Hello,

We build belt-driven and screw-driven axes for wet machining and packaging lines. We need a flanged linear guide carriage: the block that carries a machine table along a profile rail. Each table rides on four of them. We will take 20,000 a year, at a factory cost under 45 euros each.

The rail is fixed: 28 mm wide, 23 high, top corners 3.5 radius. Each side has one groove, 14 above the foot. Its two flanks have 3.5 radius, struck 14.73 from the rail's middle and 0.23 across the groove's mid-height. The mouth is eased at 45 degrees to 7.4, and a slot 2.5 wide runs to 9.5 from the middle. The table sits 42 ±0.05 above the rail's foot on a flange 90 wide, held from above by four M10 bolts on 72 x 52, tightened to 45 N·m. The flange's locating edge is 31 from the rail's side.

Each block must bear 20 kN standing still, down or up, and 8 kN sideways. The mean working load is 4 kN, and at that load it should last 10,000 km. Strokes reach 2 m at up to 1.5 m/s. Moving a block under its working load may take 50 N. Keep it under 1.5 kg and 140 mm long, greasing point included.

It works at 5 to 50 °C among fine chips and water-based coolant, and must not rust. Our people will grease it twice a year, about every 1,000 km, with a hand gun whose coupler is 15 mm across. They may only reach one end, and we don't know in advance which. They also take blocks off the rail, and nothing may fall out.

The maker is a medium-sized bearing plant with presswork, turning, plastics moulding, heat treatment, milling and grinding. Castings, extrusions, forgings, sintered parts, springs, rubber and standard parts come from the usual suppliers.

Regards,
Purchasing, linear axes

**Design reasoning**

Heights below are from a datum 6 mm above the rail's foot, the underside of the block's ends. The rail's top is then at 17, its groove at 8 and the table at 36.

**What the rail and the load settle**

1. *Rolling, not sliding.* Plastic pads at a friction of 0.1 would need 4,000 × 0.1 = 400 N, against 50 N allowed. Balls at about 0.003 need 12 N, plus the seals.

2. *Recirculating balls.* A caged row moves half the stroke, so at 2 m it would run 1 m relative to the block. The balls must return inside the block.

3. *Ball size.* The flank centres lie 0.23 × √2 = 0.325 mm from the ball's centre at 45°, so the ball is 2 × (3.5 − 0.325) = 6.35 mm. The body gets the same arch. With two contacts on each side of the ball, two rows carry down, up and side loads.

4. *Row length.* The body is 80.6 mm long. The raceway ends are crowned by 0.02 over 12.7 mm, so I count only the balls between: (80.6 − 25.4) / 6.4, at least 8 a row. At 20 kN each contact takes 20,000 / (2 × 8 × 0.707) = 1,770 N. On an ellipse of 2.0 × 0.43 mm the peak pressure is 1.5 × 1,770 / (π × 1.0 × 0.214) = 3,950 MPa, under the usual static limit of about 4,200.

**A body that is hard, rustproof and light enough**

5. *Material.* That pressure needs about 58 HRC. Stainless 304 can't be hardened to it, and plating on bearing steel can wear off the raceways. The body is 440C, vacuum hardened and passivated.

6. *Section.* Solid legs as wide as the flange would add at least 2 × 9 × 23 × 80.6 mm³ = 33 cm³, or 0.26 kg, and bring the block over 1.5 kg. So the flanks slope in under a flange 10 thick. Scallops of 12 radius give the bolts' tips room.

**Getting the balls back past the rail's shoulder**

7. *Where the return bore goes.* Beside the raceway, a plain half-turn would do. But between raceway and scallop there are 12.7 mm, and a 9 mm bore would leave 1.9 of steel on each side, right behind the loaded balls. I put the bores above the channel, 12.95 from the middle and 28.33 high, with 5.3 mm of steel below and 2.6 above. In a 20 kN lift the section there sees 10 kN × (21.5 + 17.4) mm = 389 N·m on about 2,460 mm³, or 160 MPa. At 40 kN, twice the load asked, it would be 320 MPa. Even if a notch trebles that to 960, hardened 440C bears it, since it yields near 1,900.

8. *The turn.* A half-turn straight up to that bore would pass through the rail. The track takes three square bends of 5.9 radius instead: out of the groove at 40°, up past the shoulder, and into the bore. The price is more bends to push the balls through.

9. *Caps and guides.* At 1.5 m/s a ball passes the turn at 0.75 m/s and presses on it with 0.00103 × 0.75² / 0.0059 = 0.1 N, so plastic will do. Milling such a track into 40,000 metal caps a year would not suit a 45 euro block. Cap and turn guide are moulded in acetal and meet along the track, so both pull straight out along the rail. The cap's tongue runs in the rail's slot with 0.25 mm each side and lifts the balls out.

10. *Free room.* A circuit holds 36 balls at a pitch of 6.4, which leaves 36 × 0.05 = 1.8 mm. That is less than one ball.

**Oil between two greasings**

11. *Oil sleeves.* Grease alone may not last 1,000 km. Each return bore is lined with porous UHMW-PE, 8.9 outside and 6.8 inside, holding 0.6 cm³ of oil. It is 77 long with 0.6 end play, and grows 0.0002 × 77 × 30 = 0.46 mm from 20 to 50 °C.

12. *Grease ports.* Both caps have an M6 port, so nipple and plug can change ends. The port is 9 mm above the rail, which clears a 15 mm coupler when the nipple's head lies level. Grease runs behind the guide's bridge, in a groove 1.8 × 1.2, to both turns.

**Keeping chips out and balls in**

13. *End seals.* A nitrile lip grips the rail by 0.25 mm and has a point in each groove. Screws and nipple bear on its steel core, not on rubber.

14. *Bottom seals.* A nitrile lip on a steel strip closes the gap along each side of the rail.

15. *Retainer bands.* A 1.2 × 1.6 flat wire stands 0.3 mm off each loaded row and runs in the rail's slot. The gap from the band to the raceway's edge is at most 4.8 mm, at the flared ends, against a 6.35 ball.

**How each piece is made**

- Body: forged near its section, annealed, descaled, and machined all over so that no forged skin remains. A casting could have pores under the raceway. Bores are drilled from both ends and reamed; all tapping comes before hardening. Top, locating edge and raceways are ground after it, and then the body is passivated.
- Caps and guides: injection moulded acetal, with draft along the rail. The cap is cored out to even its walls, and its port thread needs an unscrewing core.
- Oil sleeves: porous tube, cut, countersunk and soaked in oil.
- Bands: hard-drawn 304 flat wire, four bends in one plane.
- Seal cores and strips: stamped from 430 coil, which resists the coolant without the cost of nickel.
- Seals: nitrile moulded and cured onto the primed steel.
- Bought: 72 balls of 440C, sorted by size for preload; four M3 x 20 screws with locking patch; angled M6 nipple; port plug; a shim from a set in 0.02 steps, each turning the nipple 7.2°; a plastic dummy rail, extruded 0.2 mm smaller all round than the rail and cut to 140, with a push-in plastic pin, 36 long, across it 5 mm from each end.

**Order of assembly**

1. Gauge the raceways and choose the balls.
2. Slide in the oil sleeves.
3. Set a guide and a cap on each end, and hold them in a fixture.
4. Lay the block on its side, feed one circuit through the open raceway and hook on its band. Turn it over and repeat.
5. Slide the bottom seals in through the caps' slots.
6. Add the end seals, centre them on a master rail and tighten the screws to 0.35 N·m.
7. Fit shim, nipple and plug; grease; slide the block from the master rail onto its dummy rail and pin both ends.

**Check against the brief**

- Rail: met. Channel clearance is 1.0 mm at the sides and 1.5 on top; the scoops have 0.25.
- Flange 90, holes 72 x 52, edge 31 from the rail: met.
- Height 42 ±0.05: to be tested, by gauging ground bodies with their balls.
- 20 kN down or up: met, at 3,950 MPa.
- 8 kN sideways: to be tested. Each bolt clamps with 45 / (0.2 × 0.010) = 22.5 kN, and friction holds 4 × 22.5 × 0.12 = 10.8 kN. But from table height the load also rolls the block, with 8,000 × 28 / 29 = 7,720 N up on one row and down on the other, and at 45° this presses the rows apart as well. If one block bears it alone, the worst ball contact takes (8,000 + 2 × 7,720) × 0.707 / 8 = 2,070 N, or about 4,160 MPa, which leaves almost no margin. The spread of the legs isn't in this sum and has to be worked out before release; if it brings the pressure over 4,200, the body and its rows must be longer.
- 10,000 km at 4 kN: to be tested. An estimated rating of 32 kN for 100 km gives (32 / 4)³ × 100 = 51,000 km.
- Stroke 2 m: met; only the rail limits it.
- 1.5 m/s: to be tested.
- 50 N to move: to be tested. I estimate 12 N rolling and 10 to 20 N from the seals.
- 1.5 kg: met, 1.28.
- 140 mm: met, 124.9 with the thickest shim.
- 5 to 50 °C: to be tested. The sleeves' play is used up only near 59 °C.
- Chips and rust: to be tested. 440C resists rust less well than 304.
- Greasing from either end: met. The 15 mm coupler: met. On a level head it clears the rail by 1.5 mm. Shims in steps of 0.1 would aim the head only to within 18°, and a head that much too low would bring the coupler down 14 × 0.325 = 4.5 mm at the rail's edge. Steps of 0.02 aim the head to within 3.6° and lower the coupler by at most 14 × 0.063 = 0.9 mm. A set goes to the buyer with each delivery, for a nipple that changes ends. The 1,000 km interval: to be tested.
- Nothing falls out off the rail: to be tested, with a dummy rail. The gaps hold the balls, but an estimated 7 N on a band's middle bows it enough to free one, and a finger can press that hard. So each block travels on its own dummy rail, which the buyer's people keep, hold against the rail's end and slide the block straight onto. Beside it a ball finds a gap of at most 2 × (1.0 + 0.2) = 2.4 mm. The end seals grip it by only 0.25 - 0.2 = 0.05 mm, a fifth of their grip on the rail, so they drag an estimated 2 to 4 N against the block's weight of 1.28 × 9.81 = 12.6 N. A tilted block would slide off, so a pin across each end stops it, and only the pin toward the rail is pulled for the changeover. The model has neither the dummy rail nor its pins. The changeover is to be tested, and a block handled bare can still lose a ball. That stays open: we have yet to ask the buyer whether the dummy rail will always be used, and if not, the band must be stiffer.
- 45 euros: not costed. Two rows, moulded turns and stamped seal steels serve it, but pieces, assembly and dummy rail must be priced before tools are ordered.

Also open: the nipple's thread is in plastic, so it takes only 1 N·m. Whether it holds its aim against the pull of a grease gun is to be tested; if not, the port needs a metal insert. The tongue meets the balls at an estimated 15°, and more steeply if a cap sits 0.1 mm out of place. The test at 1.5 m/s must include such a cap, and if the balls knock there, the tongue needs a flatter start.

design.py (build123d, millimetres) builds the pieces and their assembly, and ends with product, the parts list, where each made piece names the folder of its shop programs. Its other words: bodies: what moves as one, the first standing still; joins: how the copies of a body hold; joints: a tree, each at 0 in the pose drawn; flexible: thin and springy; couples: gears, screws, belts and cables; followers: pushed along until they touch; order: each copy with the way it comes from, and how far; show: about six seconds of the product at work; stands: false if it is held, hung or bolted down; mounted: what a wall, door or bench holds; part_of: the larger machine; yearly: how many are made in a year; spec: the ratings, loads, sizes and flows of such a product; fills: oil, gas, sand, potting or vacuum in a vessel, not drawn.

FILE: design.py
"""Flanged linear guide carriage, size 30, with two ball circuits.

Pieces are drawn as seen along the rail: X across, Y up from the caps' underside, Z along the rail.
"""
from functools import cache
from itertools import pairwise
from math import ceil, copysign, cos, degrees, radians, sin, sqrt

from build123d import *


# Low rail 30 with one groove a side, which the machine carries: 28 x 23, its foot 42 under the block's top
RAIL_W, RAIL_H, RAIL_R, BLOCK_H = 28, 23, 3.5, 42
# Its groove has the body's arch, edges eased at 45 degrees, and a slot for the band. The flanks between
SLOT_W, MOUTH_W = 2.5, 7.4
TOP = 36
RAIL_TOP = TOP - BLOCK_H + RAIL_H
CHANNEL_X, CHANNEL_Y, CHANNEL_R = RAIL_W / 2 + 1, RAIL_TOP + 1.5, 2.3

# Body: width, height and holes of flange block 30 (ISO 12090-1)
BODY_W, BODY_L, FLANGE_T, SOLE = 90, 80.6, 10, 3
FLANGE_Y = TOP - FLANGE_T
FLANK_LOW, FLANK_HIGH, FLANK_R = 33.7, 38.3, 2.3
TOP_CHAMFER, SOLE_R, ROOT_R, REBATE_R, EDGE_BREAK = 1.5, 2, 0.76, 0.38, 0.4
RECESS_IN, RECESS_OUT, RECESS_DEEP, RECESS_RUN = 7.5, 21, 0.6, 0.35
MOUNT_D, MOUNT_CORE, MOUNT_ACROSS, MOUNT_ALONG, MOUNT_SINK = 10, 8.5, 72, 52, 10.8
SCALLOP_R, SCALLOP_X = 12, 42.5

SCREW_D, SCREW_SPAN, SCREW_Y, HEAD_D, HEAD_H = 3, 48, 26, 5.6, 2.4
SCREW_L, SCREW_HOLE, SCREW_CORE, TAP_DEEP, DRILL_DEEP = 20, 3.4, 2.5, 9, 11

# Ball circuits; balls picked a few microns oversize give the preload, and are drawn at nominal size
BALL_D, BALL_PITCH, TURN_BALLS = 6.35, 6.4, 5
ROW_BALLS = 13
RACE_X, RACE_Y = 14.5, 8
GROOVE_R, CONTACT = 3.5, 45  # gothic arch
ARCH_X, ARCH_Y = ((GROOVE_R - BALL_D / 2) * part(radians(CONTACT)) for part in (cos, sin))  # from the ball's centre to a flank's
CROWN, CROWN_L, ENTRY, ENTRY_L = 0.02, 2 * BALL_D, 0.4, 2  # relief at the raceway's ends; the crown is ground, but not drawn
TILT, TRACK_D, BORE_D, LEAD_IN = 40, 6.8, 9, 0.25
TRACK_SHIFT = Pos(0.15, -0.05)  # sets the track off the raceway, so that balls pass the upper edge of the rail's groove
# A turn is three square bends: out of the rail's groove, up past the rail's shoulder, and into the return bore above it.
# It lies wholly in the cap, since no tool cuts such a bend inside the steel
TURN_R, TURN_RISE, TURN_Z = 5.9, 16.7, 7.5
ROW_L = ROW_BALLS * BALL_PITCH
LOOP = Pos(RACE_X, RACE_Y) * TRACK_SHIFT * Rot(Z=TILT)
BORE = LOOP * Pos(2 * TURN_R, TURN_RISE) * Rot(Z=90)
BORE_X, BORE_Y, _ = BORE.position
SLEEVE_D, SPIGOT_L, SLEEVE_END_PLAY = BORE_D - 0.1, 1.5, 0.6  # the sleeve has room to grow when warm
SLEEVE_L = BODY_L - 2 * SPIGOT_L - SLEEVE_END_PLAY

# End cap and turn guide
CAP_W, CAP_H, CAP_T, CAP_CHAMFER = 58.5, 33.5, 12.6, 2
DRAFT, PLAY = 1, 0.1
SCOOP_PLAY, SILL_X, SCOOP_TIP, TONGUE_TIP = 0.25, 14.3, 5.2, 3.7  # balls meet the tongue at 15 degrees
PORT_Y = 26  # 9 over the rail, so that a grease gun's coupler of 15 goes on
PORT_D, PORT_PITCH, PORT_DEEP, PORT_BORE = 6, 1, 8.5, 3  # M6 grease port, open to the oil groove behind it
BRIDGE_W, BRIDGE_T, OIL_W, OIL_DEEP = 4.4, 1.5, 1.8, 1.2
SADDLE_W, SADDLE_DRAFT, SADDLE_SLOT_W, SADDLE_SLOT_DEEP = 8.6, 3, 3.2, 2.6
OIL_NOTCH = LOOP * Pos(2 * TURN_R - SADDLE_W / 2, 12)
STEM_Y, GATE_ROOM = 31.3, 0.8  # the bridge's stem ends in the gate, whose stub has room in the cap
# Core-outs that thin the cap, as depth and corners
INNER_POCKETS = [(9.8, [(20.4, 5), (24.6, 5), (24.6, 3), (26.7, 3), (26.7, 10.3)])]
OUTER_POCKETS = [(8.4, [(0.8, 20.2), (12.2, 20.2), (8.2, 25), (8.2, 31.8), (1.2, 31.8), (4.8, 28.8), (4.8, 23.2)]),
                 (3.4, [(7, 25.6), (10.1, 25.6), (10.9, 28.8), (13, 30.3), (19.4, 30.3), (19.4, 31.6), (7, 31.6)]),
                 (9.8, [(17.8, 31.8), (17.8, 31), (20.4, 27.9), (22.4, 29.8), (27.2, 29.8), (25.8, 31.8)]),
                 (9.8, [(24.4, 22.7), (27.7, 17), (27.7, 23.4)]),
                 (3.4, [(26.2, 21), (26.2, 15), (25.4, 11), (27.5, 11), (27.5, 21)])]
POCKET_R = 0.5

# Retainer band: hard-drawn flat wire, sprung over the caps
BAND_T, BAND_H, BAND_R, BAND_GAP, HOOK_L = 1.2, 1.6, 1.8, 0.3, 4
BAND_PLAY = 0.1  # it floats in the caps' grooves, so that the end seals can't bow it
BAND_X = RACE_X - BALL_D / 2 - BAND_GAP - BAND_T / 2
HOOK_X = CAP_W / 2 - BAND_T / 2 - BAND_PLAY
BAND_Z = BODY_L / 2 + CAP_T - BAND_PLAY - BAND_T / 2

# End seal
SEAL_W, SEAL_H, SEAL_T, SEAL_RECESS = 58, 33.3, 1.7, 7
LIP_L, LIP_TIP, LIP_GRIP, LIP_ROOT_X, LIP_ROOT_Y = 2.2, 0.6, 0.25, 16.4, RAIL_TOP + 2
TAB_X, TAB_R, TAB_ROOT_X, TAB_ROOT_R, TAB_BLEND = 9.9, 0.5, 13.8, 2, 3.5  # the lip runs to a point in each groove
TAB_BACK_X = 11.2
CORE_T, CORE_INSET, CORE_RIM, CORE_PORT, CORE_R, CORE_TAB = 0.76, 1, 0.9, 6.4, 0.6, 12.7

# Bottom seal
WIPER_IN, WIPER_OUT, WIPER_LOW, WIPER_HIGH = 16.7, 23, 1.4, 3.5
WIPER_TIP, WIPER_NECK, WIPER_RIB, WIPER_LIP = 1.9, 2.3, 1.9, 0.7  # lip, and the cap's rib behind it
WIPER_GRIP, WIPER_END_PLAY = 0.1, 0.3  # the caps' slots hold it up against the body, and its ends stand clear of the end seals
WIPER_L = BODY_L + 2 * CAP_T - WIPER_END_PLAY
STRIP_W, STRIP_T, STRIP_L, STRIP_R, STRIP_X, STRIP_HOLE, STRIP_SPAN = 5, 0.46, 103, 1, 19.5, 2, 90
STRIP_PLACE = Pos(STRIP_X, WIPER_HIGH) * Rot(X=90)

# Grease nipple: M6 with a long shank, and a cone head for a DIN 71412 coupler
NIPPLE_AF, NIPPLE_HEX, NIPPLE_D, NIPPLE_L, NIPPLE_SHANK = 10, 2.8, 8.6, 10.2, 9.5
NIPPLE_ELBOW, NIPPLE_ANGLE, NIPPLE_REACH, NIPPLE_BOSS, NIPPLE_HEAD = 5.7, 67.5, 12, 7.5, 6.5
# It is tightened to 1 N m on a shim that lies on the seal's core. Shims from 1.00 to 1.98 aim the head, 7.2 degrees a step
SHIM_BORE, SHIM_D, SHIM_T, SHIM_RECESS = 6.1, 9, 1, 9.4
PLUG_L = 8  # the plug seals by its coated thread, and stays off the port's floor

# Right halves of the body's section and of the seal core: x, y, corner radius
REBATE_X, REBATE_Y = WIPER_OUT + REBATE_R, WIPER_HIGH
BODY_HALF = [
    (CHANNEL_X, CHANNEL_Y, CHANNEL_R), (CHANNEL_X, REBATE_Y, 0), (REBATE_X, REBATE_Y, REBATE_R), (REBATE_X, SOLE, 0),
    (FLANK_LOW, SOLE, SOLE_R), (FLANK_HIGH, FLANGE_Y, FLANK_R), (BODY_W / 2 - EDGE_BREAK, FLANGE_Y, 0), (BODY_W / 2, FLANGE_Y + EDGE_BREAK, 0),
    (BODY_W / 2, TOP - TOP_CHAMFER, 0), (BODY_W / 2 - TOP_CHAMFER, TOP, 0), (RECESS_OUT, TOP, 0),
    (RECESS_OUT - RECESS_RUN, TOP - RECESS_DEEP, 0), (RECESS_IN + RECESS_RUN, TOP - RECESS_DEEP, 0), (RECESS_IN, TOP, 0)]
CORE_IN, CORE_OUT, CORE_TOP = CHANNEL_X + CORE_INSET, SEAL_W / 2 - CORE_INSET, SEAL_H - CORE_RIM
CORE_HALF = [
    (CORE_IN, CHANNEL_Y + CORE_INSET / 2, CHANNEL_R), (CORE_IN, RACE_Y + 2.2, CORE_R), (CORE_TAB, RACE_Y + 0.8, CORE_R),
    (CORE_TAB, RACE_Y - 0.8, CORE_R), (CORE_IN, RACE_Y - 2.2, CORE_R), (CORE_IN, CORE_INSET, CORE_R),
    (CORE_OUT, CORE_INSET, CAP_CHAMFER), (CORE_OUT, CORE_TOP, 2 * CAP_CHAMFER)]
ON_BASE, HANGING = (Align.CENTER, Align.CENTER, Align.MIN), (Align.CENTER, Align.CENTER, Align.MAX)


def both_halves(half):
    return half + [(-x, y, r) for x, y, r in reversed(half)]


def rounded(corners):
    """A polygon whose corners have radii."""
    with BuildSketch() as s:
        Polygon([(x, y) for x, y, _ in corners], align=None)
        for x, y, r in corners:
            if r:
                fillet(s.vertices().sort_by_distance((x, y, 0))[0], r)
    return s.sketch


def arch(half_width, top, radius):
    """The room for the rail, open below."""
    with BuildSketch() as s:
        RectangleRounded(2 * half_width, 2 * top, radius)
    return s.sketch


def mouth(start):
    """What runs clear between the eased edges of the rail's right groove, from x = start to the cap's leg."""
    apex, half = (RAIL_W - MOUTH_W) / 2 + SCOOP_PLAY * sqrt(2), RACE_Y - WIPER_HIGH
    side = [(start, start - apex), (apex + half, half), (CHANNEL_X + 1, half)]
    with BuildSketch() as s, Locations((0, RACE_Y)):
        Polygon(*[(x, -y) for x, y in side], *side[::-1], align=None)
    return s.sketch


def shield(width, height):
    """Outline of cap and end seal."""
    with BuildSketch() as s:
        Rectangle(width, height, align=(Align.CENTER, Align.MIN))
        chamfer(s.vertices().group_by(Axis.Y)[-1], CAP_CHAMFER)
        chamfer(s.vertices().group_by(Axis.Y)[0], CAP_CHAMFER / 2)
    return s.sketch


def scallop():
    """Room for a bolt's tip under the flange, with a rounded mouth."""
    with BuildPart() as p:
        with BuildSketch(Plane.XZ):
            with BuildLine():
                Polyline((SCALLOP_R + SOLE_R, 0), (0, 0), (0, FLANGE_Y - SOLE), (SCALLOP_R, FLANGE_Y - SOLE), (SCALLOP_R, SOLE_R))
                TangentArc((SCALLOP_R, SOLE_R), (SCALLOP_R + SOLE_R, 0), tangent=(0, -1))
            make_face()
            fillet(vertices().group_by(Axis.Y)[-1].sort_by(Axis.X)[-1], ROOT_R)
        revolve()
    return p.part


def make_body():
    pocket = scallop()
    with BuildPart() as p:
        extrude(rounded(both_halves(BODY_HALF)), BODY_L / 2, both=True)
        with BuildSketch():  # raceways: each flank is an arc that touches the ball at the contact angle
            for way, mode in (1, Mode.ADD), (-1, Mode.INTERSECT):
                with Locations((RACE_X - ARCH_X, RACE_Y + way * ARCH_Y)):
                    Circle(GROOVE_R, mode=mode)
            mirror(about=Plane.YZ)
        extrude(amount=BODY_L / 2, both=True, mode=Mode.SUBTRACT)
        for end in Plane.XY, Plane.XY.rotated((0, 180, 0)):
            face = end.offset(BODY_L / 2)
            with Locations(face * Pos(0, RACE_Y, -ENTRY_L / 2)), GridLocations(2 * RACE_X, 0, 2, 1):
                Cone(BALL_D / 2 - 0.05, BALL_D / 2 + ENTRY, ENTRY_L, mode=Mode.SUBTRACT)
            with Locations(face * Pos(0, SCREW_Y)), GridLocations(SCREW_SPAN, 0, 2, 1):
                Hole(SCREW_D / 2, TAP_DEEP)
                Hole(SCREW_CORE / 2, DRILL_DEEP)
            with Locations(face * Pos(0, BORE_Y)), GridLocations(2 * BORE_X, 0, 2, 1):
                CounterSinkHole(BORE_D / 2, BORE_D / 2 + LEAD_IN, BODY_L, 90)
        with Locations(Pos(Y=SOLE) * Rot(X=-90)), GridLocations(2 * SCALLOP_X, MOUNT_ALONG, 2, 2):
            add(pocket, mode=Mode.SUBTRACT)
        with Locations(Pos(Y=TOP) * Rot(X=-90)), GridLocations(MOUNT_ACROSS, MOUNT_ALONG, 2, 2):
            CounterSinkHole(MOUNT_D / 2, MOUNT_SINK / 2, FLANGE_T, 90)
    return p.part


def turn_line(start):
    """The balls' way through one turn, from the height start and back to it."""
    across, lead = 2 * TURN_R, TURN_Z - TURN_R
    with BuildLine() as line:
        out = Line((0, 0, start), (0, 0, lead))
        first = TangentArc(out @ 1, (TURN_R, 0, TURN_Z), tangent=out % 1)
        second = TangentArc(first @ 1, (across, TURN_R, TURN_Z), tangent=first % 1)
        climb = Line(second @ 1, (across, TURN_RISE - TURN_R, TURN_Z))
        third = TangentArc(climb @ 1, (across, TURN_RISE, lead), tangent=climb % 1)
        Line(third @ 1, (across, TURN_RISE, start))
    return line.wire()


def track():
    """The room for the balls in the right turn."""
    with BuildPart() as p:
        with BuildSketch(Plane.XY.offset(-SPIGOT_L).rotated((0, 0, 45))):
            Circle(TRACK_D / 2)
        sweep(path=turn_line(-SPIGOT_L))
    return LOOP * p.part


def half_spigot(keep):
    """Half of the short tube that enters the return bore, with a lead-in for the bore and one for the balls."""
    with BuildPart() as p:
        Cylinder(SLEEVE_D / 2, SPIGOT_L, align=HANGING)
        Hole(TRACK_D / 2)
        chamfer(p.edges().group_by(Axis.Z)[0], LEAD_IN)
        split(bisect_by=Plane.YZ.offset(PLAY if keep == Keep.TOP else 0), keep=keep)
    return BORE * p.part


def bridge_line(width):
    """A strip from the port down to the right saddle."""
    port, notch = Vector(0, PORT_Y), OIL_NOTCH.position
    with BuildSketch() as s:
        SlotCenterPoint((port + notch) / 2, notch, width)
    return s.sketch


def elbow(width, inset):
    """A strip under the turn, which stops short of both rows by inset."""
    with BuildSketch() as s:
        with BuildLine():
            FilletPolyline((inset, 0), (2 * TURN_R, 0), (2 * TURN_R, TURN_RISE - inset), radius=TURN_R)
        trace(line_width=width)
    return s.sketch


def guide_blank(play, stem):
    """The right saddle and half the bridge; with play, their nest in the cap."""
    with BuildPart() as saddle:
        with Locations((-play, TURN_RISE + play)):
            Box(CAP_W, CAP_H, TURN_Z + play, align=(Align.MIN, Align.MAX, Align.MIN))
        top = saddle.edges().group_by(Axis.Z)[-1]
        fillet([top.sort_by(Axis.X)[0], top.sort_by(Axis.Y)[-1]], TURN_R + play)
        extrude(elbow(SADDLE_W + 2 * play, -1), CAP_T, dir=(0, 0, 1), taper=SADDLE_DRAFT, mode=Mode.INTERSECT)
    with BuildPart() as p:
        add(LOOP * saddle.part)
        with BuildSketch():
            add(bridge_line(BRIDGE_W + 2 * play))
            with Locations((0, PORT_Y)):
                Rectangle(BRIDGE_W / 2 + play, stem - PORT_Y, align=Align.MIN)
            split(bisect_by=Plane.YZ)
        extrude(amount=BRIDGE_T)
    return p.part


def saddle_slot():
    """The core-out in the right saddle's back."""
    with BuildPart() as p:
        extrude(elbow(SADDLE_SLOT_W, TURN_R - 1), SADDLE_SLOT_DEEP, dir=(0, 0, 1), taper=SADDLE_DRAFT)
    return LOOP * p.part


def make_turn_guide():
    with BuildPart() as p:
        add(guide_blank(0, STEM_Y))
        add(half_spigot(Keep.BOTTOM))
        add(track(), mode=Mode.SUBTRACT)
        extrude(arch(CHANNEL_X, CHANNEL_Y, CHANNEL_R), CAP_T, taper=-DRAFT, mode=Mode.SUBTRACT)
        with BuildSketch(Plane(OIL_NOTCH).offset(BRIDGE_T)):  # oil notch up the saddle's flank, square to it
            SlotOverall(2 * OIL_W, OIL_W)
        extrude(amount=CAP_T, taper=-DRAFT, mode=Mode.SUBTRACT)
        add(saddle_slot(), mode=Mode.SUBTRACT)
        mirror(about=Plane.YZ)
    return p.part


def band_line():
    """The band's centre line, seen from above."""
    with BuildLine() as line:
        FilletPolyline((HOOK_X, BAND_Z - HOOK_L), (HOOK_X, BAND_Z), (BAND_X, BAND_Z),
                       (BAND_X, -BAND_Z), (HOOK_X, -BAND_Z), (HOOK_X, HOOK_L - BAND_Z), radius=BAND_R)
    return line.wire()


def make_retainer_band():
    with BuildPart() as p:
        with BuildSketch():
            trace(band_line().edges(), BAND_T)
        extrude(amount=BAND_H / 2, both=True)
    return p.part


def core_out(corners, depth):
    """A drafted pocket."""
    with BuildPart() as p:
        extrude(rounded([(x, y, POCKET_R) for x, y in corners]), depth, dir=(0, 0, 1))
        draft(p.faces().sort_by(Axis.Z)[1:-1], Plane.XY, copysign(DRAFT, depth))
    return p.part


def cap_hollows():
    """What is open toward the body: nest, track, oil groove and core-outs, right half."""
    with BuildPart() as p:
        add(guide_blank(PLAY, STEM_Y + GATE_ROOM))
        add(track())
        extrude(bridge_line(OIL_W), BRIDGE_T + OIL_DEEP, dir=(0, 0, 1))
        for depth, corners in INNER_POCKETS:
            add(core_out(corners, depth))
    return p.part


def scoop_sections():
    """The scoop's steps, as height of the tip and section. A sill under the balls guides them from the raceway's end;
    the tongue runs in the rail's slot, beside the band, and lifts them; the round back fills the groove's lower half and turns them."""
    half = SLOT_W / 2 - SCOOP_PLAY
    with BuildSketch() as sill:
        add(mouth(SILL_X))
        split(bisect_by=Plane.XZ.offset(-RACE_Y))
    with BuildSketch() as tongue, Locations((BAND_X + BAND_T / 2, RACE_Y)):
        Rectangle(BALL_D / 2, 2 * half, align=(Align.MIN, Align.CENTER))
    with BuildSketch() as back:
        with Locations((RACE_X, RACE_Y)):
            Circle(BALL_D / 2 - SCOOP_PLAY)
        add(mouth(RACE_X - BALL_D / 3))
        split(bisect_by=Plane.YZ.offset(CHANNEL_X + 0.5), keep=Keep.BOTTOM)
        split(bisect_by=Plane.XZ.offset(-RACE_Y - half))
    return (0, sill.sketch), (TONGUE_TIP, tongue.sketch), (SCOOP_TIP, back.sketch)


def make_end_cap():
    slot_low, slot_high = WIPER_LOW + WIPER_GRIP, WIPER_HIGH
    slot_in, slot_out = WIPER_IN, WIPER_OUT
    with BuildPart() as p:
        with BuildSketch():
            add(shield(CAP_W, CAP_H))
            add(arch(CHANNEL_X, CHANNEL_Y, CHANNEL_R), mode=Mode.SUBTRACT)
            Polygon((0, WIPER_RIB), (slot_in, WIPER_RIB), (slot_in, slot_low), (slot_out, slot_low), (slot_out, slot_high), (0, slot_high),
                    align=None, mode=Mode.SUBTRACT)  # slot for the bottom seal
        extrude(amount=CAP_T, taper=DRAFT)
        split(bisect_by=Plane.YZ)
        for tip, section in scoop_sections():
            extrude(Pos(Z=tip) * section, CAP_T - tip, taper=DRAFT)
        add(half_spigot(Keep.TOP))
        add(cap_hollows(), mode=Mode.SUBTRACT)
        with BuildSketch(Plane.XZ.offset(-RACE_Y)):  # groove for the band, across the face and round the side
            with Locations((0, CAP_T - HOOK_L - 1)):
                Rectangle(CAP_W, CAP_T, align=Align.MIN)
            with Locations((BAND_X + BAND_T / 2, CAP_T - BAND_T - 2 * BAND_PLAY)):
                RectangleRounded(HOOK_X - BAND_X - BAND_T - BAND_PLAY, CAP_T, BAND_R - BAND_T / 2, align=(Align.MIN, Align.MAX), mode=Mode.SUBTRACT)
        extrude(amount=BAND_H / 2 + PLAY, both=True, mode=Mode.SUBTRACT)
        for depth, corners in OUTER_POCKETS:
            add(Pos(Z=CAP_T) * core_out(corners, -depth), mode=Mode.SUBTRACT)
        with Locations((SCREW_SPAN / 2, SCREW_Y)):
            Cone(SCREW_HOLE / 2 - 0.1, SCREW_HOLE / 2 + 0.1, CAP_T, align=ON_BASE, mode=Mode.SUBTRACT)
        mirror(about=Plane.YZ)
        with Locations((0, PORT_Y, CAP_T)):  # grease port, M6
            CounterBoreHole(PORT_BORE / 2, PORT_D / 2, PORT_DEEP)
    return p.part


def make_seal_core():
    with BuildPart() as p:
        extrude(rounded(both_halves(CORE_HALF)), CORE_T, dir=(0, 0, 1))
        with Locations((0, SCREW_Y)), GridLocations(SCREW_SPAN, 0, 2, 1):
            Hole(SCREW_HOLE / 2)
        with Locations((0, PORT_Y)):
            Hole(CORE_PORT / 2)
    return p.part


def lip_outline(side, top, radius, point, point_r=TAB_R):
    """An arch round the rail, open below, with a blended point toward each groove."""
    reach = side - point
    return rounded(both_halves([(side, -top, 0), (side, RACE_Y - reach, TAB_BLEND), (point, RACE_Y, point_r),
                                (side, RACE_Y + reach, TAB_BLEND), (side, top, radius)]))


def lip_edge(offset):
    """The lip's edge, which grips the rail and the flanks of its grooves."""
    grown = offset - LIP_GRIP
    return Pos(Z=SEAL_T + LIP_L) * lip_outline(RAIL_W / 2 + grown, RAIL_TOP + grown, RAIL_R + grown, TAB_X + offset * sqrt(2))


def seal_throat():
    """The opening narrows to the lip; sills meet the bottom seals."""
    with BuildPart() as p:
        loft([lip_outline(CHANNEL_X, CHANNEL_Y - 0.5, RAIL_R, TAB_BACK_X), lip_edge(0)], ruled=True)
        with BuildSketch(), Locations((0, (WIPER_LOW + WIPER_NECK) / 2)):
            Rectangle(2 * CHANNEL_X, WIPER_NECK - WIPER_LOW)
            Rectangle(RAIL_W - 2 * LIP_GRIP, WIPER_NECK - WIPER_LOW, mode=Mode.SUBTRACT)
        extrude(amount=SEAL_T + LIP_L, mode=Mode.SUBTRACT)
    return p.part


def make_end_seal():
    with BuildPart() as p:
        extrude(shield(SEAL_W, SEAL_H), SEAL_T)
        chamfer(p.faces().sort_by(Axis.Z)[-1].edges(), EDGE_BREAK)
        loft([Pos(Z=SEAL_T) * lip_outline(LIP_ROOT_X, LIP_ROOT_Y, RAIL_R + 1.5, TAB_ROOT_X, TAB_ROOT_R), lip_edge(LIP_TIP)], ruled=True)
        split(bisect_by=Plane.XZ, keep=Keep.BOTTOM)
        add(seal_throat(), mode=Mode.SUBTRACT)
        extrude(rounded(both_halves(CORE_HALF)), CORE_T, dir=(0, 0, 1), mode=Mode.SUBTRACT)
        with Locations((0, SCREW_Y, SEAL_T)), GridLocations(SCREW_SPAN, 0, 2, 1):
            Hole(SEAL_RECESS / 2, SEAL_T - CORE_T)
        with Locations((0, PORT_Y, SEAL_T)):
            Hole(SHIM_RECESS / 2, SEAL_T - CORE_T)
    return p.part


def make_seal_strip():
    with BuildPart() as p:
        with BuildSketch():
            RectangleRounded(STRIP_W, STRIP_L, STRIP_R)
            with GridLocations(0, STRIP_SPAN, 1, 2):
                Circle(STRIP_HOLE / 2, mode=Mode.SUBTRACT)
        extrude(amount=STRIP_T)
    return p.part


def make_bottom_seal():
    tip = RAIL_W / 2 - LIP_GRIP - PLAY
    with BuildPart() as p:
        with BuildSketch():
            Polygon((WIPER_OUT, WIPER_LOW), (WIPER_OUT, WIPER_HIGH), (CHANNEL_X, WIPER_HIGH), (tip, WIPER_TIP), (tip + WIPER_LIP, WIPER_LOW),
                    (tip + 2 * WIPER_LIP, WIPER_NECK), (WIPER_IN, WIPER_NECK), (WIPER_IN, WIPER_LOW), align=None)
        extrude(amount=WIPER_L / 2, both=True)
        with BuildSketch(Plane(STRIP_PLACE)):
            RectangleRounded(STRIP_W, STRIP_L, STRIP_R)
        extrude(amount=STRIP_T, mode=Mode.SUBTRACT)
    return p.part


def make_oil_sleeve():
    with BuildPart() as p:
        Cylinder(SLEEVE_D / 2, SLEEVE_L)
        Hole(TRACK_D / 2)
        chamfer(p.edges().filter_by(GeomType.CIRCLE).sort_by(SortBy.RADIUS)[:2], LEAD_IN)
    return p.part


def make_ball():
    with BuildPart() as p:
        Sphere(BALL_D / 2)
    return p.part


def make_cap_screw():
    with BuildPart() as p:
        with BuildSketch(Plane.XZ):
            with BuildLine():
                Polyline((0, HEAD_H), (0, -SCREW_L), (SCREW_D / 2, -SCREW_L), (SCREW_D / 2, 0), (HEAD_D / 2, 0), (HEAD_D / 2, HEAD_H / 2))
                TangentArc((0, HEAD_H), (HEAD_D / 2, HEAD_H / 2), tangent=(1, 0))
            make_face()
        revolve()
        with BuildSketch(Plane.XY.offset(HEAD_H / 2)):  # cross recess
            Rectangle(3, 0.7)
            Rectangle(0.7, 3)
        extrude(amount=HEAD_H, mode=Mode.SUBTRACT)
    return p.part


def make_port_plug():
    with BuildPart() as p:
        Cylinder(PORT_D / 2, PLUG_L, align=HANGING)
        with BuildSketch():
            RegularPolygon(1.5, 6, major_radius=False)
        extrude(amount=-2.3, mode=Mode.SUBTRACT)
    return p.part


def make_nipple_shim():
    with BuildPart() as p:
        Cylinder(SHIM_D / 2, SHIM_T, align=ON_BASE)
        Hole(SHIM_BORE / 2)
    return p.part


def make_grease_nipple():
    head = Plane(Pos(Z=NIPPLE_ELBOW) * Rot(Y=NIPPLE_ANGLE))
    neck, crown = NIPPLE_REACH - 4.2, NIPPLE_REACH - 3.2
    with BuildPart() as p:
        with BuildSketch():
            RegularPolygon(NIPPLE_AF / 2, 6, major_radius=False, rotation=30)
        extrude(amount=NIPPLE_HEX)
        Cone(NIPPLE_AF / 2 + 2 * NIPPLE_HEX, NIPPLE_AF / 2, NIPPLE_HEX, align=ON_BASE, mode=Mode.INTERSECT)
        Cylinder(NIPPLE_D / 2, NIPPLE_L, align=ON_BASE)
        fillet(p.edges().sort_by(Axis.Z)[-1], 2.5)
        Cylinder(PORT_D / 2, NIPPLE_SHANK, align=HANGING)
        with BuildSketch(head):
            RegularPolygon(NIPPLE_BOSS / 2, 6, major_radius=False, rotation=30)
        extrude(amount=neck - 2.3)
        with BuildSketch(Plane(head.location * Rot(X=90))):
            Polygon((0, neck - 2.3), (NIPPLE_BOSS / 2 - 0.1, neck - 2.3), (2.7, neck), (NIPPLE_HEAD / 2, crown),
                    (2.3, NIPPLE_REACH), (0, NIPPLE_REACH), align=None)
        revolve(axis=Axis(head.origin, head.z_dir))
        with Locations(head.offset(NIPPLE_REACH - 0.7)):  # check ball
            Sphere(1.1)
        with Locations((0, 0, -NIPPLE_SHANK)):
            Cylinder(PORT_BORE / 2, NIPPLE_SHANK + NIPPLE_ELBOW, align=ON_BASE, mode=Mode.SUBTRACT)
    return p.part


UPRIGHT = Rot(X=90)
SIDES = UPRIGHT, Rot(Z=180) * UPRIGHT
ENDS = [side * Pos(Z=BODY_L / 2) for side in SIDES]
CIRCUIT_BALLS = 2 * (ROW_BALLS + TURN_BALLS)
TURN = turn_line((ROW_L - BODY_L) / 2)


@cache
def turn_place(pitches):
    """How far along a turn a ball lies, as a share of its length; each is one pitch from the ball before."""
    if pitches in (0, TURN_BALLS):
        return pitches / TURN_BALLS
    before, step = turn_place(ceil(pitches) - 1), BALL_PITCH / TURN.length
    for _ in range(3):
        step *= BALL_PITCH / (TURN @ min(before + step, 1) - TURN @ before).length
    return before + step * (pitches % 1 or 1)


def ball_centre(hand, pitches):
    """So many pitches along a circuit: loaded row, rear turn, return row, front turn."""
    half, k = divmod(pitches % CIRCUIT_BALLS, ROW_BALLS + TURN_BALLS)
    if k < ROW_BALLS:
        x, z = (BORE_X, BORE_Y) if half else (RACE_X, RACE_Y)
        y = k * BALL_PITCH - ROW_L / 2
    else:
        place = turn_place(ROW_BALLS + TURN_BALLS - k if half else k - ROW_BALLS)
        x, z, y = (LOOP * Pos(TURN @ place) * Pos(Z=BODY_L / 2)).position
    return Vector(hand * x, -y if half else y, z)


if __name__ == "__main__":
    cap, guide, seal, core = make_end_cap(), make_turn_guide(), make_end_seal(), make_seal_core()
    sleeve, band, wiper, strip = make_oil_sleeve(), make_retainer_band(), make_bottom_seal(), make_seal_strip()
    ball, screw = make_ball(), make_cap_screw()
    assembly = Compound(children=[
        UPRIGHT * make_body(),  # Body-1
        *[side * Pos(BORE_X, BORE_Y) * sleeve for side in SIDES],  # Oil sleeve
        *[end * guide for end in ENDS],  # Turn guide
        *[end * cap for end in ENDS],  # End cap
        *[Pos(ball_centre(hand, k)) * ball for hand in (1, -1) for k in range(CIRCUIT_BALLS)],  # Ball
        *[side * Pos(Y=RACE_Y) * Rot(X=90) * band for side in SIDES],  # Retainer band
        *[side * wiper for side in SIDES],  # Bottom seal
        *[side * STRIP_PLACE * strip for side in SIDES],  # Seal strip
        *[end * Pos(Z=CAP_T) * seal for end in ENDS],  # End seal
        *[end * Pos(Z=CAP_T) * core for end in ENDS],  # Seal core
        *[end * Pos(hand * SCREW_SPAN / 2, SCREW_Y, CAP_T + CORE_T) * screw for end in ENDS for hand in (1, -1)],  # Cap screw
        ENDS[0] * Pos(0, PORT_Y, CAP_T + CORE_T) * make_nipple_shim(),  # Nipple shim-1
        ENDS[0] * Pos(0, PORT_Y, CAP_T + CORE_T + SHIM_T) * make_grease_nipple(),  # Grease nipple-1
        ENDS[1] * Pos(0, PORT_Y, CAP_T + CORE_T) * make_port_plug(),  # Port plug-1
    ])

PORT_THREAD = {"male": False, "d": PORT_D, "pitch": PORT_PITCH, "from": [0, PORT_Y, CAP_T], "to": [0, PORT_Y, CAP_T - PORT_DEEP]}
OIL_OUT = (ENDS[0] * OIL_NOTCH * Pos(OIL_W / 2, 0, TURN_R)).position
LOADED, REAR = range(ROW_BALLS), range(ROW_BALLS, CIRCUIT_BALLS // 2)
RETURN, FRONT = range(CIRCUIT_BALLS // 2, CIRCUIT_BALLS - TURN_BALLS), range(CIRCUIT_BALLS - TURN_BALLS, CIRCUIT_BALLS)
BLOCK = ["Body-1", "Grease nipple-1", "Nipple shim-1", "Port plug-1", *[f"Cap screw-{n}" for n in (1, 2, 3, 4)],
         *[f"{name}-{n}" for name in ("Oil sleeve", "Turn guide", "End cap", "Retainer band", "Bottom seal", "Seal strip", "End seal", "Seal core") for n in (1, 2)]]
# Each ball of a turn has a joint of its own, by its hand and place
TURNING = {(hand, k): f"{side} {end} turn {n + 1}" for side, hand in (("right", 1), ("left", -1))
           for end, stretch in (("rear", REAR), ("front", FRONT)) for n, k in enumerate(stretch)}


def balls(stretch, hands=(1, -1)):
    return [f"Ball-{k + 1 + CIRCUIT_BALLS * (hand < 0)}" for hand in hands for k in stretch]


def fed(hand, k):
    """A ball is laid into the open raceway from the channel; those of the turns and the sleeve are pushed on round the track."""
    entry = min(max(k, LOADED[1]), LOADED[-1])
    stations = [n / 3 for n in range(3 * k - 1, 3 * entry, -1) if not RETURN[0] < n / 3 < FRONT[0]]
    route = [ball_centre(hand, n) for n in dict.fromkeys((k, *stations, entry))]
    return {"put": balls([k], [hand]), "path": [*[[round(v, 3) for v in b - a] for a, b in pairwise(route)], [-hand * 10, 0, 0], [0, 0, -15]]}


def rolling(hand, k):
    """A ball of a turn goes along one arc of the track, to the place of the next."""
    arc, name = Edge.make_three_point_arc(*(ball_centre(hand, k + n / 2) for n in range(3))), TURNING[hand, k]
    return {"name": name, "type": "hinge", "on": "block", "moves": name, "at": list(arc.arc_center), "axis": list(arc.normal()),
            "range": [0, degrees(arc.length / arc.radius)]}


def pushed(hand, k, row):
    """A row's last ball pushes the turn's first."""
    return {"follows": TURNING[hand, k], "drive": row, "ratio": rolling(hand, k)["range"][1] / BALL_PITCH, "between": balls([k, k - 1], [hand])}


def resting(hand, k, way):
    """The turn's other balls each lie on the ball below."""
    return {"joint": TURNING[hand, k], "toward": way, "between": balls([k, (k + way) % CIRCUIT_BALLS], [hand])}


product = {
    "name": "Flanged linear guide carriage, size 30",
    "yearly": 20000,
    "part_of": "linear axis of a machine, with its rail 30",
    "pieces": {
        "Body": {"folder": "body", "material": "stainless steel 440C", "finish": "stainless steel"},
        "End cap": {"folder": "end_cap", "material": "acetal (POM)", "finish": "#3579bd plastic", "threads": [PORT_THREAD]},
        "Turn guide": {"folder": "turn_guide", "material": "acetal (POM)", "finish": "#3579bd plastic"},
        "Oil sleeve": {"folder": "oil_sleeve", "material": "UHMW-PE", "finish": "#cfc552 plastic"},
        "Retainer band": {"folder": "retainer_band", "material": "stainless steel 304", "finish": "stainless steel", "flexible": True},
        "End seal": {"folder": "end_seal", "material": "rubber NBR", "finish": "#2c2a45 plastic"},
        "Seal core": {"folder": "seal_core", "material": "stainless steel 430", "finish": "stainless steel"},
        "Bottom seal": {"folder": "bottom_seal", "material": "rubber NBR", "finish": "black rubber"},
        "Seal strip": {"folder": "seal_strip", "material": "stainless steel 430", "finish": "stainless steel"},
        "Ball": {"bought": f"BALL {BALL_D}", "material": "stainless steel 440C", "finish": "chrome"},
        "Cap screw": {"bought": f"ISO7045 M{SCREW_D}x{SCREW_L} with locking patch", "material": "stainless steel 304", "finish": "blackened steel"},
        "Port plug": {"bought": f"ISO4026 M{PORT_D}x{PLUG_L} with sealing patch", "material": "stainless steel 304", "finish": "stainless steel"},
        "Nipple shim": {"bought": f"shim ring {PORT_D} x {SHIM_D} x {SHIM_T}, from a set in steps of 0.02", "material": "stainless steel 304", "finish": "stainless steel", "grams": 0.3},
        "Grease nipple": {"bought": "grease nipple M6, cone head, angled 67.5 deg, long shank", "material": "stainless steel 303", "finish": "stainless steel", "grams": 9,
                          "threads": [{"male": True, "d": PORT_D, "pitch": PORT_PITCH, "from": [0, 0, 0], "to": [0, 0, -NIPPLE_SHANK]}]},
    },
    "bodies": {"loaded rows": balls(LOADED), "block": BLOCK, "return rows": balls(RETURN),
               **{name: balls([k], [hand]) for (hand, k), name in TURNING.items()}},
    "joints": [
        {"name": "travel", "type": "slide", "on": "loaded rows", "moves": "block", "at": [0, 0, RACE_Y], "axis": [0, -1, 0], "range": [0, BALL_PITCH]},
        {"name": "return rows", "type": "slide", "on": "block", "moves": "return rows", "at": [0, 0, BORE_Y], "axis": [0, -1, 0], "range": [0, BALL_PITCH]},
        *[rolling(*ball) for ball in TURNING]],
    "couples": [{"follows": "return rows", "drive": "travel", "ratio": 1, "between": balls([RETURN[0], REAR[-1]], [1])},
                *[pushed(hand, k, row) for hand in (1, -1) for k, row in ((REAR[0], "travel"), (FRONT[0], "return rows"))]],
    "followers": [resting(hand, k, way) for hand in (1, -1) for stretch, way in ((REAR[1:], -1), (FRONT[:0:-1], 1)) for k in stretch],
    "show": [{"move": {"travel": BALL_PITCH * n}, "seconds": 1} for n in (1, 0) * 3],
    "fills": [{"in": f"Oil sleeve-{n}", "of": "mineral oil", "litres": 0.0006} for n in (1, 2)],  # soaked into a third of the wall's volume
    "stands": False,
    "mounted": balls(LOADED),
    "spec": {
        "size": [BODY_W, 124, TOP], "grams": 1280,
        "mates": [["Body-1", "flange block 30", [0, -BODY_L / 2, TOP - BLOCK_H], [0, 1, 0]], ["Body-1", "flange block 30 top"]],
        "loads": [{"on": "Body-1", "newtons": 40000, "way": way, "at": at} for way, at in (
            ([0, 0, -1], [0, 0, TOP]), ([0, 0, 1], [0, 0, TOP]), ([1, 0, 0], [-BODY_W / 2, 0, TOP - FLANGE_T / 2]))],
        "flows": [{"of": "grease", "bar": 5, "bore": 1, "in": [0, -BODY_L / 2 - CAP_T, PORT_Y], "out": [hand * OIL_OUT.X, OIL_OUT.Y, OIL_OUT.Z]} for hand in (1, -1)],
    },
    "joins": [[f"{rubber}-{n}", f"{steel}-{n}", "overmould"] for rubber, steel in (("End seal", "Seal core"), ("Bottom seal", "Seal strip")) for n in (1, 2)],
    "order": [
        {"put": ["Body-1"]},
        {"put": ["Oil sleeve-1", "Oil sleeve-2"], "from": [0, -1, 0], "travel": 90},
        # A fixture holds the caps until the screws are in
        *[{"put": [f"{name}-{n}"], "from": [0, way, 0], "travel": 20} for n, way in ((1, -1), (2, 1)) for name in ("Turn guide", "End cap")],
        # The block lies on its side, so that the greased raceway is a trough; it is turned over once that row has its band
        *[step for n, hand in ((1, 1), (2, -1)) for step in (
            *[fed(hand, k) for k in (*range(CIRCUIT_BALLS - 1, LOADED[-1], -1), *LOADED)],
            {"put": [f"Retainer band-{n}"], "path": [[-hand * 10, 0, 0], [0, 0, -15]]})],
        # In the four groups the rubber is not put on the steel, but moulded onto it
        *[step for n in (1, 2) for step in (
            {"group": f"bottom seal {n}", "steps": [{"put": [f"Seal strip-{n}"]}, {"put": [f"Bottom seal-{n}"], "from": [0, 0, -1], "travel": 5}]},
            {"put": [f"@bottom seal {n}"], "from": [0, -1, 0], "travel": 110})],
        # The screws are tightened with the block on a master rail, which centres the lips
        *[step for n, way in ((1, -1), (2, 1)) for step in (
            {"group": f"end seal {n}", "steps": [{"put": [f"Seal core-{n}"]}, {"put": [f"End seal-{n}"], "from": [0, way, 0], "travel": 5}]},
            {"put": [f"@end seal {n}"], "from": [0, way, 0], "travel": 10},
            {"put": [f"Cap screw-{2 * n - 1}", f"Cap screw-{2 * n}"], "from": [0, way, 0], "travel": 25})],
        {"put": ["Nipple shim-1"], "from": [0, -1, 0], "travel": 5},
        {"put": ["Grease nipple-1"], "from": [0, -1, 0], "travel": 12},
        {"put": ["Port plug-1"], "from": [0, 1, 0], "travel": 12},
    ],
}
